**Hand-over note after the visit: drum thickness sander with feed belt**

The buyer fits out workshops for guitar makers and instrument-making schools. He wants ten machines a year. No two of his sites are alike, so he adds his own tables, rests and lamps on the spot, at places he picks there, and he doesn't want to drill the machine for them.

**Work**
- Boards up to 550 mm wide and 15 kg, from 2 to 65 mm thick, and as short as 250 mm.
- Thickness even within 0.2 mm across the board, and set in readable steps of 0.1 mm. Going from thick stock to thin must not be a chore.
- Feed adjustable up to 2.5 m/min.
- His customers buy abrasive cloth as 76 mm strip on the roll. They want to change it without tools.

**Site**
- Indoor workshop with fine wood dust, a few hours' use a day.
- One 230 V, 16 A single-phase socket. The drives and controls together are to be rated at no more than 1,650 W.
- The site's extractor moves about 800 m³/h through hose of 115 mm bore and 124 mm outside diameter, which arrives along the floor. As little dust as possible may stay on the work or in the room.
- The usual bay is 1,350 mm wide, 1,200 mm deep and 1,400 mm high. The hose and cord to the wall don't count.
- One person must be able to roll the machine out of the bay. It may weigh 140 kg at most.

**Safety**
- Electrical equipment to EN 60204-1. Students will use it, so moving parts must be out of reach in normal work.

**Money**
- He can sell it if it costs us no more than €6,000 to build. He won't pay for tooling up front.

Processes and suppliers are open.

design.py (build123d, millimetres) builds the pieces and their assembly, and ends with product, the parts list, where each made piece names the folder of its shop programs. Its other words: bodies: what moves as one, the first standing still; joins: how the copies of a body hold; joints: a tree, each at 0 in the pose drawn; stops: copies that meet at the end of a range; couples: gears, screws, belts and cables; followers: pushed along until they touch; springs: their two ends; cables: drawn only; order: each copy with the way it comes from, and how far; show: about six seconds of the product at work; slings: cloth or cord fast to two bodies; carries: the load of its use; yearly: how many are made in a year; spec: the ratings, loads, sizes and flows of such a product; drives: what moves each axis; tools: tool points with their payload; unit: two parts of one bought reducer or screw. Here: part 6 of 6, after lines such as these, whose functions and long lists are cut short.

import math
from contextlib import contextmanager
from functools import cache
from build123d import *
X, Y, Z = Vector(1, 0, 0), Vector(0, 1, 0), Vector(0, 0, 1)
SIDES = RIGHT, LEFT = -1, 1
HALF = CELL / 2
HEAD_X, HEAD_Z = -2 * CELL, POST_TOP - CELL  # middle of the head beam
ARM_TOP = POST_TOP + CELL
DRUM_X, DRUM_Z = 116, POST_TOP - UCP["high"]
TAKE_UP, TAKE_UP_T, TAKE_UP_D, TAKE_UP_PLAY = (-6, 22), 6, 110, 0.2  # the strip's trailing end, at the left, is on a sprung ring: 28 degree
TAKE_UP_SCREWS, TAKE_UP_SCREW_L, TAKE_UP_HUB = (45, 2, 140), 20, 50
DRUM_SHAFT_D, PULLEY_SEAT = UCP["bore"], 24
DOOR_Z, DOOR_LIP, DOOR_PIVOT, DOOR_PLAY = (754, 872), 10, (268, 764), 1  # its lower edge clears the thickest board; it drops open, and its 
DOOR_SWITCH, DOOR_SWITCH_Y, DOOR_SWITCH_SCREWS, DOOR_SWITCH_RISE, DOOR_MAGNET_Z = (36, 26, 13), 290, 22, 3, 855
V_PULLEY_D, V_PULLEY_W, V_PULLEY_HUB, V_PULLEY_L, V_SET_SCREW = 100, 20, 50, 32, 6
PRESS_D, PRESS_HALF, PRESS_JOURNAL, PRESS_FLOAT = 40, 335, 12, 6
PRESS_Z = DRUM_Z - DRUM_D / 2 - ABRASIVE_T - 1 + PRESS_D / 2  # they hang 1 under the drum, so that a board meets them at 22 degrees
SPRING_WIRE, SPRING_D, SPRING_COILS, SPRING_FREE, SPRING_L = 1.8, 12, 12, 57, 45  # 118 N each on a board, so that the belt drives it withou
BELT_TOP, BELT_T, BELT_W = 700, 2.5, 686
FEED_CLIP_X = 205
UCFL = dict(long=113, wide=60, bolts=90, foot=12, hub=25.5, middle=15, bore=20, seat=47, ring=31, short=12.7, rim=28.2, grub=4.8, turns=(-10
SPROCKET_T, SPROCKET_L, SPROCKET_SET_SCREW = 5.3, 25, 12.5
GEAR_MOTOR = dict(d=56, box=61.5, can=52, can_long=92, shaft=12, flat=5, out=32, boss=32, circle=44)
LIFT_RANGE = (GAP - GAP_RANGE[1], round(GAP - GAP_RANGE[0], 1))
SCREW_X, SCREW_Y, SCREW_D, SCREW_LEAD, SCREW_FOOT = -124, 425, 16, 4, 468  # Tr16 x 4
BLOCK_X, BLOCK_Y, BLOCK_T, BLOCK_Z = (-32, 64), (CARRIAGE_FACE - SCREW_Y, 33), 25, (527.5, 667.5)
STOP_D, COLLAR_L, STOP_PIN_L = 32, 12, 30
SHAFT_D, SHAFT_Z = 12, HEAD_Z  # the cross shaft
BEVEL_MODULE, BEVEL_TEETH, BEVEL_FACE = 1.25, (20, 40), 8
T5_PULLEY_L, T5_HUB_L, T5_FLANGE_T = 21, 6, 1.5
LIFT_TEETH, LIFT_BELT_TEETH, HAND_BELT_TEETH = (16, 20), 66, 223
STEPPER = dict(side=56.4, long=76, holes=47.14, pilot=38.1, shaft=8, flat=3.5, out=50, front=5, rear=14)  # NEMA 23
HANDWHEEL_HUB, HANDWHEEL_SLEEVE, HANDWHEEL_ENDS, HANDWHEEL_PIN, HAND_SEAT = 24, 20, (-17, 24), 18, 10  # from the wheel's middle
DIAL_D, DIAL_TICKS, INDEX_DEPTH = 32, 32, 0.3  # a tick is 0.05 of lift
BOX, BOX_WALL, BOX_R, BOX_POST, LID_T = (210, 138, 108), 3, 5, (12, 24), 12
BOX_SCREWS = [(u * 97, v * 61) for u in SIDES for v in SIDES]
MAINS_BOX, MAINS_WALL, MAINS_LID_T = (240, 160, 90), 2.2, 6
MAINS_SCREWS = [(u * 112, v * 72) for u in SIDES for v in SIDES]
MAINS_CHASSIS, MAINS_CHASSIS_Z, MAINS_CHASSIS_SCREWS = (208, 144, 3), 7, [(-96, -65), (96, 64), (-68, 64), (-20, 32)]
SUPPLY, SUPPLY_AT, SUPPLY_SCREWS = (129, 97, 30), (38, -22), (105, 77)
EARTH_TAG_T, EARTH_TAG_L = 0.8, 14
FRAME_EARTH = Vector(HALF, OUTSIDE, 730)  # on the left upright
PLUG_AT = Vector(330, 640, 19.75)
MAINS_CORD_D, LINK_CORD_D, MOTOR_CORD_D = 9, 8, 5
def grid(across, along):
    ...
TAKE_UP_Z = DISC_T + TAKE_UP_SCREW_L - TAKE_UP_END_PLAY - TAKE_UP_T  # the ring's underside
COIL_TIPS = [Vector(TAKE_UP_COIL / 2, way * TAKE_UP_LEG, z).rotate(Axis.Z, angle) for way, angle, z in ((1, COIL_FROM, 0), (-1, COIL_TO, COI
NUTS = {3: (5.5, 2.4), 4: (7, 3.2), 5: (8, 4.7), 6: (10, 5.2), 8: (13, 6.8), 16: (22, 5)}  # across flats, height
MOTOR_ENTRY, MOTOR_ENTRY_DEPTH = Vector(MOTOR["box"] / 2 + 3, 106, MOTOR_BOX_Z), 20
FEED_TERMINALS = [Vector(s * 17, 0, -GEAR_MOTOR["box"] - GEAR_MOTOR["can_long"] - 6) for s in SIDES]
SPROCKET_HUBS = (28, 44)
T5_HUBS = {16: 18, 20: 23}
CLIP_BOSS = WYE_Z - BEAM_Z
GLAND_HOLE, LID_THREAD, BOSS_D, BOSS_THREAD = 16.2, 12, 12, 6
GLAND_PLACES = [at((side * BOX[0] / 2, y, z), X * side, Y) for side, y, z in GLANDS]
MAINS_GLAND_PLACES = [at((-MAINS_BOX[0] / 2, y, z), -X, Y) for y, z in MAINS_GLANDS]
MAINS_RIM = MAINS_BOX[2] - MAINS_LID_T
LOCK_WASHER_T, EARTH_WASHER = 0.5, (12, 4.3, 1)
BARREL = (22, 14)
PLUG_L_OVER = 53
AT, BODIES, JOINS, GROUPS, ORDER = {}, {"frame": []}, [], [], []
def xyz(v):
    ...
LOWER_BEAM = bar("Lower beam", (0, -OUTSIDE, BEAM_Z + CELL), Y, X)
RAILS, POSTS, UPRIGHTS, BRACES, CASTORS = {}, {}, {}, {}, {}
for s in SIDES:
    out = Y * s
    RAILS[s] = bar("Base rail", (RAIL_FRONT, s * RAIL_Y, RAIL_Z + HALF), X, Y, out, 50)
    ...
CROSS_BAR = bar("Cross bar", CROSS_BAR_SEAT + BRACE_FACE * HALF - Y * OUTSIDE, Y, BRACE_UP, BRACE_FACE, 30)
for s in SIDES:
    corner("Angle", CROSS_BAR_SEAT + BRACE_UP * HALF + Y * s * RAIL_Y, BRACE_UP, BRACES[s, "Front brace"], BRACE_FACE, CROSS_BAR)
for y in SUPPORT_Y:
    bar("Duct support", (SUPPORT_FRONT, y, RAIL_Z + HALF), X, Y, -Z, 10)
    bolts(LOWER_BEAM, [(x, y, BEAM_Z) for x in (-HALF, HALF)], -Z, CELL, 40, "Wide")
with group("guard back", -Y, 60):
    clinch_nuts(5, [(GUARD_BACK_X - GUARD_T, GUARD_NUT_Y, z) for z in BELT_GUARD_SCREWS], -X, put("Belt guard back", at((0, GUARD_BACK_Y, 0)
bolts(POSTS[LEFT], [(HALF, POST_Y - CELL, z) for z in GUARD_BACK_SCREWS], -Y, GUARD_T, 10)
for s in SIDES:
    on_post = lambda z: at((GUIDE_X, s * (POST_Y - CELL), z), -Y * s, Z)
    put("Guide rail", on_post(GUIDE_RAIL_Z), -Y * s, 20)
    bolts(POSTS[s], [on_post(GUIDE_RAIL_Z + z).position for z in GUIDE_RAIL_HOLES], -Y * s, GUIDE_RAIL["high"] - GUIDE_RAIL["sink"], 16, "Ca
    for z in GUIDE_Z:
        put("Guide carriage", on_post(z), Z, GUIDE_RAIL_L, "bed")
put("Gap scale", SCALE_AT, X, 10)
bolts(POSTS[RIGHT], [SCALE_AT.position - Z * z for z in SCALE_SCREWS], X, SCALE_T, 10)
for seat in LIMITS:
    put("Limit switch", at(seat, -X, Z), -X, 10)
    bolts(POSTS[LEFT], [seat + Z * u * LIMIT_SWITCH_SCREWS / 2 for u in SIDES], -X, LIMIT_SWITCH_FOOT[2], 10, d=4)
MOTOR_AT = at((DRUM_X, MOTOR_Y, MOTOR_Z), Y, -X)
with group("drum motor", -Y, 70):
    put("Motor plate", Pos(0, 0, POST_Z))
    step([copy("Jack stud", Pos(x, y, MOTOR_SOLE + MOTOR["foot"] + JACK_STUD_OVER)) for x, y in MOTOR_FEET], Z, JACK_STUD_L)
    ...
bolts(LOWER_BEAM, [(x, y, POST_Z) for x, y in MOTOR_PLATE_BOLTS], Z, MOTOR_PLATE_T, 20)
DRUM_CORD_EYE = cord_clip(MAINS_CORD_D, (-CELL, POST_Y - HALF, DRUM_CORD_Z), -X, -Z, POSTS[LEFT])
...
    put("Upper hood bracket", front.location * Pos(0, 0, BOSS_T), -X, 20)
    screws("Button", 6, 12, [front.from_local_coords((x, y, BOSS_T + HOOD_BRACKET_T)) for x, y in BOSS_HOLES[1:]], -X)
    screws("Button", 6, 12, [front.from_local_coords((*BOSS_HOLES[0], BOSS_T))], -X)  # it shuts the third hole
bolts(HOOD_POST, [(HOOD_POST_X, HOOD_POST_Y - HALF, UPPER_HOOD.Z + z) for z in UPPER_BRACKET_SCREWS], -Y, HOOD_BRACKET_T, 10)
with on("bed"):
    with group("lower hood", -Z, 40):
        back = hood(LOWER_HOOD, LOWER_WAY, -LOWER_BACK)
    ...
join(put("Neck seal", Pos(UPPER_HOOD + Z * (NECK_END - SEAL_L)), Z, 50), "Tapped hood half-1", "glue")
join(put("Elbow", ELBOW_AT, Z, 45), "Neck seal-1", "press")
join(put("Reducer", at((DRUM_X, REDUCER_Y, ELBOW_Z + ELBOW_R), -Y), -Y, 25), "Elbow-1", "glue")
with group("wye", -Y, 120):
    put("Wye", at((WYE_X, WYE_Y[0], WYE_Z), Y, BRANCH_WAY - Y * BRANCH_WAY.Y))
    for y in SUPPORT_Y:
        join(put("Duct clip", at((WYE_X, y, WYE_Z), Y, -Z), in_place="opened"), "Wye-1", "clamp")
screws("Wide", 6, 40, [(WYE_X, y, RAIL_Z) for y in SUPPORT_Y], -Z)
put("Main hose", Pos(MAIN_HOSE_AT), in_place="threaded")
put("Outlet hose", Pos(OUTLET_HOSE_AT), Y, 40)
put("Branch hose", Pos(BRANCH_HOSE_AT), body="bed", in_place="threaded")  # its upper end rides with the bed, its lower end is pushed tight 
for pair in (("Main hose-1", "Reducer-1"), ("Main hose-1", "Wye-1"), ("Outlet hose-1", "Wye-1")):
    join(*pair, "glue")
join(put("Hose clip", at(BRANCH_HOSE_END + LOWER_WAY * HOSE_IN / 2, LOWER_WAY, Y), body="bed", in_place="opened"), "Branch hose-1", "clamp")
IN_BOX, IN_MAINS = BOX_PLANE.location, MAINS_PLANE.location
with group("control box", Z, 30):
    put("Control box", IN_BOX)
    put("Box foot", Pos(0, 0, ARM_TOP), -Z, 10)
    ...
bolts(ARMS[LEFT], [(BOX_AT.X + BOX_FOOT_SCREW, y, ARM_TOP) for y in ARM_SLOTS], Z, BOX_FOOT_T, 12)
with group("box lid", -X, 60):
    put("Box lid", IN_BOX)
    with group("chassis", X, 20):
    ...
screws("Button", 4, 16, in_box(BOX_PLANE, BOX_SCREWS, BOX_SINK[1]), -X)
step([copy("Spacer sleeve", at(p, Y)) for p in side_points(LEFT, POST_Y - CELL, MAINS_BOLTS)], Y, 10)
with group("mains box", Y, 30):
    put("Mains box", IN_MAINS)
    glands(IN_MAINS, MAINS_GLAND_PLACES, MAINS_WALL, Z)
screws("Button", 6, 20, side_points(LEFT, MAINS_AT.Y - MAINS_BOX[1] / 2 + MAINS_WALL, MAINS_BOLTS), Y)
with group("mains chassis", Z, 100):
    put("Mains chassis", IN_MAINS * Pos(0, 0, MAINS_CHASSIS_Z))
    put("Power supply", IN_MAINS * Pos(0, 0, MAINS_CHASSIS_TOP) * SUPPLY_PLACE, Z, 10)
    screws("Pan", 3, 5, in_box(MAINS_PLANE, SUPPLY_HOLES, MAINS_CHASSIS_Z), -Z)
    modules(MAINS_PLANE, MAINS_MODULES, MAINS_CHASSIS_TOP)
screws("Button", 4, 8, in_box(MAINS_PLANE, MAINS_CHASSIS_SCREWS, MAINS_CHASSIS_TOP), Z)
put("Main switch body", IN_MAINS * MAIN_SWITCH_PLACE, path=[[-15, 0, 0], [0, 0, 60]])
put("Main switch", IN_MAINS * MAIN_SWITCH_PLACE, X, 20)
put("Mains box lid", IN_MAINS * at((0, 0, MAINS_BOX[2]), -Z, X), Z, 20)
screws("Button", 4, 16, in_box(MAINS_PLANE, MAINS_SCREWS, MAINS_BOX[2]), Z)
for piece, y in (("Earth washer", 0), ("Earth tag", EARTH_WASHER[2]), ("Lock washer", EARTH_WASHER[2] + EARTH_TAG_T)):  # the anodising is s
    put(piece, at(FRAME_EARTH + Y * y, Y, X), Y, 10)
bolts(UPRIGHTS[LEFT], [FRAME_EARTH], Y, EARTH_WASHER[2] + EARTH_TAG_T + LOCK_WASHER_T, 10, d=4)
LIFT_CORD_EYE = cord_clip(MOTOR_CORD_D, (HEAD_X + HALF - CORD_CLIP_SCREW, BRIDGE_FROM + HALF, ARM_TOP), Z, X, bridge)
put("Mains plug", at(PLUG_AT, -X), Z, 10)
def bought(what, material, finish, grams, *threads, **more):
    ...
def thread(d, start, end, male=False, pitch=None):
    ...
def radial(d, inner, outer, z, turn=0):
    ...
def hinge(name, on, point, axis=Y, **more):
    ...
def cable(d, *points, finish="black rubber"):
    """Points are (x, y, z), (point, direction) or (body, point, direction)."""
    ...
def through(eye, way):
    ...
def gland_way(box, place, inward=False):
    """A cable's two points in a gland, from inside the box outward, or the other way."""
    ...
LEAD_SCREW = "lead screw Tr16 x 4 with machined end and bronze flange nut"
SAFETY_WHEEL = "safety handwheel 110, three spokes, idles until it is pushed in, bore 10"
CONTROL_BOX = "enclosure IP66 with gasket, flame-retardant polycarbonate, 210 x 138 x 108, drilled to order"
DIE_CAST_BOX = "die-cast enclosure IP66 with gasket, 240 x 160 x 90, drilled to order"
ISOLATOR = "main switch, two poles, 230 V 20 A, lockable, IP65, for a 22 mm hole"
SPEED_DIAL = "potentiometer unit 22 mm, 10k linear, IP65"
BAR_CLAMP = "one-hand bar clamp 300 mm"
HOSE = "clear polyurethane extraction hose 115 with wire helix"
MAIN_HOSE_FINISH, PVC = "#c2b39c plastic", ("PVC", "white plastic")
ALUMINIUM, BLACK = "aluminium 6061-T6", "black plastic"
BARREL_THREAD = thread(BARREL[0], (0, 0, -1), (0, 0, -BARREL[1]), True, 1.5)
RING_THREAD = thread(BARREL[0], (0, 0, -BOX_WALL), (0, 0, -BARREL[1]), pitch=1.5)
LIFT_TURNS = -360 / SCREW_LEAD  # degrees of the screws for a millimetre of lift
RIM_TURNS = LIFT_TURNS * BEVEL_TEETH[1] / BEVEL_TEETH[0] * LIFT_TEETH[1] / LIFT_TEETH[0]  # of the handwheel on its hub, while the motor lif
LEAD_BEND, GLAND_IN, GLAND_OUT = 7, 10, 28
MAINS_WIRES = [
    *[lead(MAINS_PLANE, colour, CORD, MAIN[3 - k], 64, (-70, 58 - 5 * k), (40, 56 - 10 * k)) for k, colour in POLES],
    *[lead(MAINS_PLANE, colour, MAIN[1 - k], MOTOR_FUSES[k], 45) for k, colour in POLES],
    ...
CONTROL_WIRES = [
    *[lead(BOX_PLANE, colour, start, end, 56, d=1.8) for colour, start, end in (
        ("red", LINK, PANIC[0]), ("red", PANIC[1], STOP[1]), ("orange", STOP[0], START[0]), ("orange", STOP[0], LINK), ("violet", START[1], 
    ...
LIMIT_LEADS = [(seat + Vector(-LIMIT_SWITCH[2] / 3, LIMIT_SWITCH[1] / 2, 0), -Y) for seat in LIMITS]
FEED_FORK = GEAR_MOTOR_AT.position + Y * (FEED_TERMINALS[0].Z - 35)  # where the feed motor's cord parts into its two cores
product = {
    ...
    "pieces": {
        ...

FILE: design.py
        "V pulley": bought("V-pulley A 100 x 1, bore 24, keyway 8", "cast iron", "black steel", 1020, radial(6, PULLEY_SEAT + 6.6, V_PULLEY_HUB, V_SET_SCREW)),
        "Chain": bought("roller chain 06B-1, simplex, 48 pitches", "steel", "grey steel", 187),
        "Motor sprocket": bought("sprocket 06B-1, 13 teeth, bore 12", "steel C45", "steel", 115, radial(6, GEAR_MOTOR["shaft"], SPROCKET_HUBS[0], SPROCKET_SET_SCREW)),
        "Roller sprocket": bought("sprocket 06B-1, 25 teeth, bore 20, keyway 6", "steel C45", "steel", 340, radial(6, UCFL["bore"] + 5.6, SPROCKET_HUBS[1], SPROCKET_SET_SCREW)),
        **{piece: bought(f"timing pulley T5, {n} teeth, 10 mm belt, bore {bore}", "aluminium 6061", "aluminium", grams, radial(4, bore, T5_HUBS[n], T5_HUB_L / 2))
           for piece, n, bore, grams in (("Timing pulley 16", LIFT_TEETH[0], STEPPER["shaft"], 19), ("Timing pulley 20", LIFT_TEETH[1], SHAFT_D, 29), ("Handwheel pulley", LIFT_TEETH[0], HAND_SEAT, 17))},
        "Lift belt": bought("timing belt T5, 10 wide, endless, 330 long, 66 teeth", "rubber", "black rubber", 8, flexible=True),
        "Handwheel belt": bought("timing belt T5, 10 wide, endless, 1115 long, 223 teeth", "rubber", "black rubber", 27, flexible=True),
        "Bevel pinion": bought("bevel gear module 1.25, 20 teeth, bore 12", "brass", "brass", 29),
        "Bevel wheel": bought("bevel gear module 1.25, 40 teeth, bore 10", "brass", "brass", 101),
        "Lift screw": bought(LEAD_SCREW, "steel C45", "bright steel", 420),
        "Lift nut": bought(LEAD_SCREW, "bronze", "bronze", 270),
        "Handwheel": bought(SAFETY_WHEEL, "PA6-GF30", BLACK, 90),
        "Handwheel hub": bought(SAFETY_WHEEL, "steel", "zinc steel", 95),
        "Lift dial": bought(f"graduated collar {DIAL_D}, {DIAL_TICKS} divisions, bore 12", "aluminium", "aluminium", 22, radial(5, SHAFT_D, DIAL_D, COLLAR_L / 2)),
        "Pressure roller": bought("rubber-covered roller 40 x 670, journals 12", "steel with a rubber cover", "#b9bab4 plastic", 2100),
        "Abrasive": bought("abrasive cloth strip 76 wide, grit 100", "fabric", "#8a4a32 fabric", 300, flexible=True),

        "Neck seal": bought("rubber sleeve, bore 74.4, wall 4, 43 long", "rubber EPDM", "#a3bd9c rubber", 48),
        "Elbow": bought("PVC duct elbow 75, 90 degrees", *PVC, 280),
        "Reducer": bought("PVC duct reducer 125 to 75", *PVC, 320),
        "Wye": bought("PVC duct branch 125 x 75, 45 degrees", *PVC, 850),
        "Duct clip": bought("pipe clip 125 with boss M6", "stainless steel 304", "stainless steel", 58, thread(6, (CLIP_BOSS, 0, 0), (CLIP_BOSS - 10, 0, 0)), flexible=True),
        "Hose clip": bought("worm-drive hose clip 70 to 90", "stainless steel 304", "stainless steel", 31, flexible=True),
        "Main hose": bought(HOSE + ", 2 m", "TPU", MAIN_HOSE_FINISH, 1400, flexible=True),
        "Outlet hose": bought(HOSE + ", 0.7 m", "TPU", MAIN_HOSE_FINISH, 490, flexible=True),
        "Branch hose": bought("ribbed extraction hose 76, 0.6 m", "rubber", "#5d6b84 plastic", 330, flexible=True),
        "Bar clamp": bought(BAR_CLAMP, "steel and PA6-GF30", BLACK, 480),
        "Clamp pad": bought(BAR_CLAMP, "TPE", "#d9532c plastic", 15),

        "Control box": bought(CONTROL_BOX, "PC V0", "#dedcc8 plastic", 340, *[thread(4, (x, y, LID_T), (x, y, LID_T + LID_THREAD)) for x, y in BOX_SCREWS]),
        "Box lid": bought(CONTROL_BOX, "PC V0", "#dedcc8 plastic", 135),
        "Mains box": bought(DIE_CAST_BOX, "aluminium A380", "light grey paint", 660, *[thread(4, (x, y, MAINS_RIM), (x, y, MAINS_RIM - LID_THREAD)) for x, y in MAINS_SCREWS],
                            *[thread(4, (x, y, MAINS_CHASSIS_Z), (x, y, MAINS_CHASSIS_Z - BOSS_THREAD)) for x, y in MAINS_CHASSIS_SCREWS]),
        "Mains box lid": bought(DIE_CAST_BOX, "aluminium A380", "light grey paint", 250),
        "Main switch": bought(ISOLATOR, "PA6", "red plastic", 35, BARREL_THREAD),
        "Main switch body": bought(ISOLATOR, "PA6", BLACK, 70, thread(BARREL[0], (0, 0, -MAINS_WALL), (0, 0, -BARREL[1]), pitch=1.5)),
        "Power supply": bought("enclosed power supply 24 V 108 W, 4.5 A, 129 x 97 x 30", "aluminium", "aluminium", 340, *[thread(3, (x, y, 0), (x, y, 2.5)) for x, y in grid(*SUPPLY_SCREWS)]),
        "Stepper driver": bought("stepper driver module 24 V, 3 A, step, direction and enable", "aluminium", "black paint", 110),
        "Contactor": bought("contactor 230 V 16 A, coil 24 V DC 3 W with suppressor, two poles and holding contact, with thermal overload 8 to 11.5 A", "PA6", "light grey plastic", 370),
        "Motor fuses": bought("double fuse holder with cover and two time-lag fuses 6.3 x 32, 16 A, 250 V", "PA6", BLACK, 36),
        "Supply fuses": bought("double fuse holder with cover and two time-lag fuses 5 x 20, 2 A, 250 V", "PA6", BLACK, 16),
        "Earth bar": bought("earth terminal bar, six screw clamps for 4 mm2", "brass", "brass", 50),
        "Limit switch": bought("inductive limit switch 24 V, NPN, normally closed, 5 mm on all metals, IP67, with lead", "PBT-GF30", BLACK, 45),
        "Door switch": bought("coded reed safety switch 24 V 0.5 A, 12 mm, IP67, with lead", "PBT-GF30", BLACK, 40),
        "Door magnet": bought("coded magnet in its case, 36 x 26 x 13", "PBT-GF30", BLACK, 25),
        "Current transformer": bought("current transformer 20 A, 1000 to 1", "PA6", BLACK, 20),
        "Earth tag": bought("ring terminal M4 for the earth wire", "copper", "tin", 1.5),
        "Emergency stop": bought("emergency stop button 22 mm, 40 mm head, twist release, IP65 with sealing washer", "PA6", "red plastic", 28, BARREL_THREAD),
        "Start button": bought("push button 22 mm, momentary, green, IP65 with sealing washer", "PA6", "green plastic", 15, BARREL_THREAD),
        "Stop button": bought("push button 22 mm, momentary, red, IP65 with sealing washer", "PA6", "red plastic", 15, BARREL_THREAD),
        "Lift switch": bought("selector switch 22 mm, 3 positions, spring return, IP65 with sealing washer", "PA6", BLACK, 19, BARREL_THREAD),
        "Speed dial": bought(SPEED_DIAL, "PA6", BLACK, 12, BARREL_THREAD),
        "Potentiometer": bought(SPEED_DIAL, "PA6", "grey plastic", 22, RING_THREAD),
        **{piece: bought(f"contact block, {contacts}, 24 V DC 10 A, with fixing ring M22", "PA6", "grey plastic", 24, RING_THREAD)
           for piece, contacts in (("Break block", "one normally closed contact"), ("Make block", "one normally open contact"), ("Double make block", "two normally open contacts"))},
        "Gland": {"bought": "GLAND M16", "finish": "light grey plastic"},
        "Gland nut": bought("gland locknut M16 x 1.5", "PA6", "light grey plastic", 1.3, thread(16, (0, 0, 0), (0, 0, NUTS[16][1]), pitch=1.5)),
        **{f"Cord clip {d}": bought(f"nylon cable clamp for a {d} mm cord, screw M6", "PA6", BLACK, 2) for d in (MAINS_CORD_D, MOTOR_CORD_D)},
        "Mains plug": bought("European mains plug CEE 7/7, 16 A, 250 V", "PVC", BLACK, 42),
    },
    "bodies": BODIES,
    "joins": JOINS,
    "joints": [
        {"name": "lift", "type": "slide", "on": "frame", "moves": "bed", "at": [SCREW_X, 0, BLOCK_Z[1]], "axis": [0, 0, 1], "range": list(LIFT_RANGE)},
        hinge("drum", "frame", DRUM_AT.position),
        hinge("feed roller", "bed", FEED_AT.position),
        hinge("nose roller", "bed", NOSE_AT.position),
        hinge("drum rotor", "frame", MOTOR_AT.position),
        hinge("feed rotor", "bed", GEAR_MOTOR_AT.position),
        hinge("right screw", "frame", apex(RIGHT), Z),
        hinge("left screw", "frame", apex(LEFT), Z),
        hinge("cross shaft", "frame", (SCREW_X, 0, SHAFT_Z)),
        hinge("lift rotor", "frame", STEPPER_AT.position),
        hinge("handwheel", "frame", HANDWHEEL_AT.position),
        hinge("handwheel rim", "handwheel", HANDWHEEL_AT.position),
        hinge("take-up", "drum", drum_end(LEFT).position + Y * TAKE_UP_Z, range=list(TAKE_UP)),
        hinge("door", "frame", (DOOR_PIVOT[0], 0, DOOR_PIVOT[1]), range=[0, 90], holds_by="hand"),
        *[{"name": name + " press", "type": "slide", "on": "frame", "moves": name + " press", "at": [x, 0, PRESS_Z], "axis": [0, 0, 1], "range": [0, PRESS_FLOAT]} for name, x in PRESSES.items()],
        *[hinge(name + " roller", name + " press", (x, 0, PRESS_Z)) for name, x in PRESSES.items()],
        *[hinge(name, "frame", top, Z) for name, (top, _) in CASTORS.items()],
        *[hinge(name + " wheel", name, axle.position) for name, (_, axle) in CASTORS.items()],
    ],
    "stops": [
        {"joint": "lift", "at": LIFT_RANGE[1], "between": ["Lift nut-1", "Stop collar-1"]},
        {"joint": "lift", "at": LIFT_RANGE[0], "between": ["Carriage block-2", "Stop collar-2"]},
        *[{"joint": name + " press", "at": end, "between": [f"Roller bush-{2 * k + 1}", f"Roller hanger-{2 * k + 1}"]} for k, name in enumerate(PRESSES) for end in (0, PRESS_FLOAT)],
        *[{"joint": "take-up", "at": end, "between": ["Take-up ring-1", f"Shoulder screw 8x{TAKE_UP_SCREW_L}-1"]} for end in TAKE_UP],
        *[{"joint": "door", "at": end, "between": ["Drum door-1", "End guard-1"]} for end in (0, 90)],
    ],
    "couples": [
        {"follows": "drum rotor", "drive": "drum", "between": ["V pulley-1", "V pulley-2"], "belt": "V belt-1"},
        {"follows": "feed rotor", "drive": "feed roller", "between": ["Motor sprocket-1", "Roller sprocket-1"], "belt": "Chain-1"},
        {"follows": "nose roller", "drive": "feed roller", "between": ["Roller tube-2", "Roller tube-1"], "belt": "Feed belt-1"},
        {"follows": "right screw", "drive": "lift", "ratio": LIFT_TURNS, "between": ["Lift screw-1", "Lift nut-1"], "unit": True},
        {"follows": "cross shaft", "drive": "right screw", "ratio": -BEVEL_TEETH[1] / BEVEL_TEETH[0], "between": ["Bevel pinion-1", "Bevel wheel-1"]},
        {"follows": "left screw", "drive": "cross shaft", "ratio": -BEVEL_TEETH[0] / BEVEL_TEETH[1], "between": ["Bevel wheel-2", "Bevel pinion-2"]},
        {"follows": "lift rotor", "drive": "cross shaft", "between": ["Timing pulley 16-1", "Timing pulley 20-1"], "belt": "Lift belt-1"},
        {"follows": "handwheel", "drive": "lift rotor", "between": ["Handwheel pulley-1", "Timing pulley 16-2"], "belt": "Handwheel belt-1"},
    ],
    "followers": [{"joint": name + " press", "between": [f"Pressure roller-{k + 1}", "Feed belt-1"], "toward": -1} for k, name in enumerate(PRESSES)],
    "springs": [
        *[{"copy": f"Roller spring-{k + 1}", "from": ["frame", xyz(place.position + Z * SPRING_L)], "to": [list(PRESSES)[k // 2] + " press", xyz(place.position)]} for k, place in enumerate(AT["Roller spring"])],
        {"copy": "Take-up spring-1", **{end: [body, xyz((AT["Take-up spring"][0] * Pos(tip)).position)] for end, body, tip in zip(("from", "to"), ("drum", "take-up"), COIL_TIPS)}},
    ],
    "slings": [["Branch hose-1", "frame", "bed"], ["Abrasive-1", "drum", "take-up"]],
    "drives": [
        {"joint": "drum", "by": ["Drum motor-1", "Drum motor rotor-1"], "rated": 10, "peak": 22, "speed": 1420 * 6},
        {"joint": "feed roller", "by": ["Feed gearbox-1", "Feed motor shaft-1"], "rated": 18, "peak": 30, "speed": 94},
        {"joint": "lift", "by": ["Lift motor-1", "Lift motor shaft-1"], "rated": 1200, "peak": 1900, "speed": 8},
    ],
    "tools": [{"on": "Bed plate-1", "at": [DRUM_X, 0, BELT_TOP], "payload_kg": 15}],
    "carries": [{"on": ["Bed plate-1"], "newtons": 850}],  # the board 150, the drum 230, the pressure rollers 470

    # Supply rails, all:
    #   230 V, 16 A, in the mains box only: plug, cord 3 x 1.5, main switch and fuses, each in both poles. The contactor feeds the drum motor (9.5 A, through the current transformer, cord 3 x 1.5).
    #     Two 2 A fuses feed the power supply ahead of the contactor, so that lift and feed also work with the drum at rest.
    #   24 V, 4.5 A, minus earthed: power supply, link cable 7 x 0.75, emergency stop. Behind that lie the control board, the stepper driver and the coil, so it cuts all three drives.
    #     The coil (0.13 A): stop button, start button or holding contact, door switch (cord 2 x 0.5), overload. An earth fault on any of these cores shorts the supply, and the contactor drops.
    #   5 V, 0.1 A: switching regulator on the control board; controller, speed dial, lift switch, and step, direction and enable of the stepper driver.
    #   Feed motor (2.2 A): MOSFET on the control board, cord 2 x 0.75, with a loop for the bed's travel; after a loss of the 24 V it waits until the dial has been at zero.
    #   Lift motor (2.8 A a phase): stepper driver, cord 4 x 0.5; at rest it is switched off, so that the handwheel turns freely. While the drum draws current, it rises at 0.5 mm/s only.
    #   Limit switches (24 V, cords 3 x 0.34): two inputs of the control board; each ends the travel its way, and so does a broken lead.
    #   Earth: mains cord, drum motor, frame, power supply and the 24 V minus each have a clamp of their own on the earth bar, which is screwed to the mains chassis.
    "cables": [
        cable(MAINS_CORD_D, *gland_way(IN_MAINS, MAINS_GLAND_PLACES[0]), (112, 550, 805), (95, 545, 690), (75, 540, 480), (60, 535, 220), (130, 600, 30), (PLUG_AT - X * PLUG_L_OVER, X)),
        cable(MAINS_CORD_D, *gland_way(IN_MAINS, MAINS_GLAND_PLACES[1]), (112, 480, 780), (85, 522, 690), (30, 528, 560), (-30, 505, 470), *through(DRUM_CORD_EYE, -Y), (-24, 350, 450),
              *[(Plane(MOTOR_AT).from_local_coords(MOTOR_ENTRY + X * out), X) for out in (GLAND_OUT, -MOTOR_ENTRY_DEPTH)]),
        cable(LINK_CORD_D, *gland_way(IN_BOX, GLAND_PLACES[4]), (-52, 555, 928), (15, 538, 890), (90, 492, 856), *gland_way(IN_MAINS, MAINS_GLAND_PLACES[2], True)),
        cable(MOTOR_CORD_D, *gland_way(IN_MAINS, MAINS_GLAND_PLACES[3]), (132, 510, 876), (165, 490, 905), (235, 458, 906), (DOOR_CORD_EYE + Y * 45, -Y), *through(DOOR_CORD_EYE, -Y),
              (DOOR_SWITCH_AT + Vector(DOOR_SWITCH[2] / 2, DOOR_SWITCH[0] / 2, DOOR_SWITCH_RISE), -Y)),
        cable(4, *gland_way(IN_MAINS, MAINS_GLAND_PLACES[4]), (90, 516, 800), (35, 514, 775), (FRAME_EARTH + Vector(0, EARTH_WASHER[2] + 2, EARTH_TAG_L), -Z), finish="green plastic"),
        cable(MOTOR_CORD_D, *gland_way(IN_BOX, GLAND_PLACES[0]), (-120, 546, 880), (-105, 528, 775), (-75, 510, 725), (-45, 470, 720), LIMIT_LEADS[0]),
        cable(MOTOR_CORD_D, *gland_way(IN_BOX, GLAND_PLACES[1]), (-93, 546, 880), (-86, 530, 775), (-70, 516, 650), (-60, 512, 540), (-45, 478, 492), LIMIT_LEADS[1]),
        cable(MOTOR_CORD_D, *gland_way(IN_BOX, GLAND_PLACES[2]), (-62, 546, 878), (-40, 522, 760), (20, 514, 620), (100, 513, 520), (180, 492, 535), ("bed", (FEED_CLIP_X, 430, 608)),
              *[("bed", *point) for point in through(FEED_CORD_EYE, -Y)], ("bed", (212, 260, 602)), ("bed", (245, 185, 580)), ("bed", FEED_FORK, Y)),
        *[cable(2.2, ("bed", FEED_FORK, Y), ("bed", Plane(GEAR_MOTOR_AT).from_local_coords(tab), Y), finish=colour + " plastic") for colour, tab in zip(("red", "black"), FEED_TERMINALS)],
        cable(MOTOR_CORD_D, *gland_way(IN_BOX, GLAND_PLACES[3]), (-122, 220, 900), (-164, 240, 914), (-180, 256, 950), (-150, 260, 980), (-105, 258, 982), (-68, 252, 950), (-52, 238, 905), (-46, 195, 880),
              *[(Vector(HEAD_X + HALF, y, ARM_TOP - MOTOR_CORD_D), -Y) for y in (130, -170)], (HEAD_X + HALF, -215, ARM_TOP + 4), *through(LIFT_CORD_EYE, -Y), (-95, -360, 882),
              (STEPPER_AT.position + Vector(STEPPER["side"] / 2, 7 - STEPPER["long"], -10), -X), finish="grey plastic"),
        *MAINS_WIRES,
        *CONTROL_WIRES,
    ],
    "order": GROUPS + ORDER,
    "show": [
        {"move": {"lift": LIFT_RANGE[0] + 1, "handwheel rim": (LIFT_RANGE[0] + 1) * RIM_TURNS}, "seconds": 1},
        {"move": {"lift": 30, "handwheel rim": 30 * RIM_TURNS}, "seconds": 1.5},
        {"move": {"drum": -2160, "feed roller": -720}, "seconds": 2.5, "steady": True},
        {"move": {"lift": 0, "handwheel rim": 0, "drum": -2880, "feed roller": -900}, "seconds": 1},
    ],
    "spec": {"grams": 110000, "volts": 230, "watts": 1650},
}
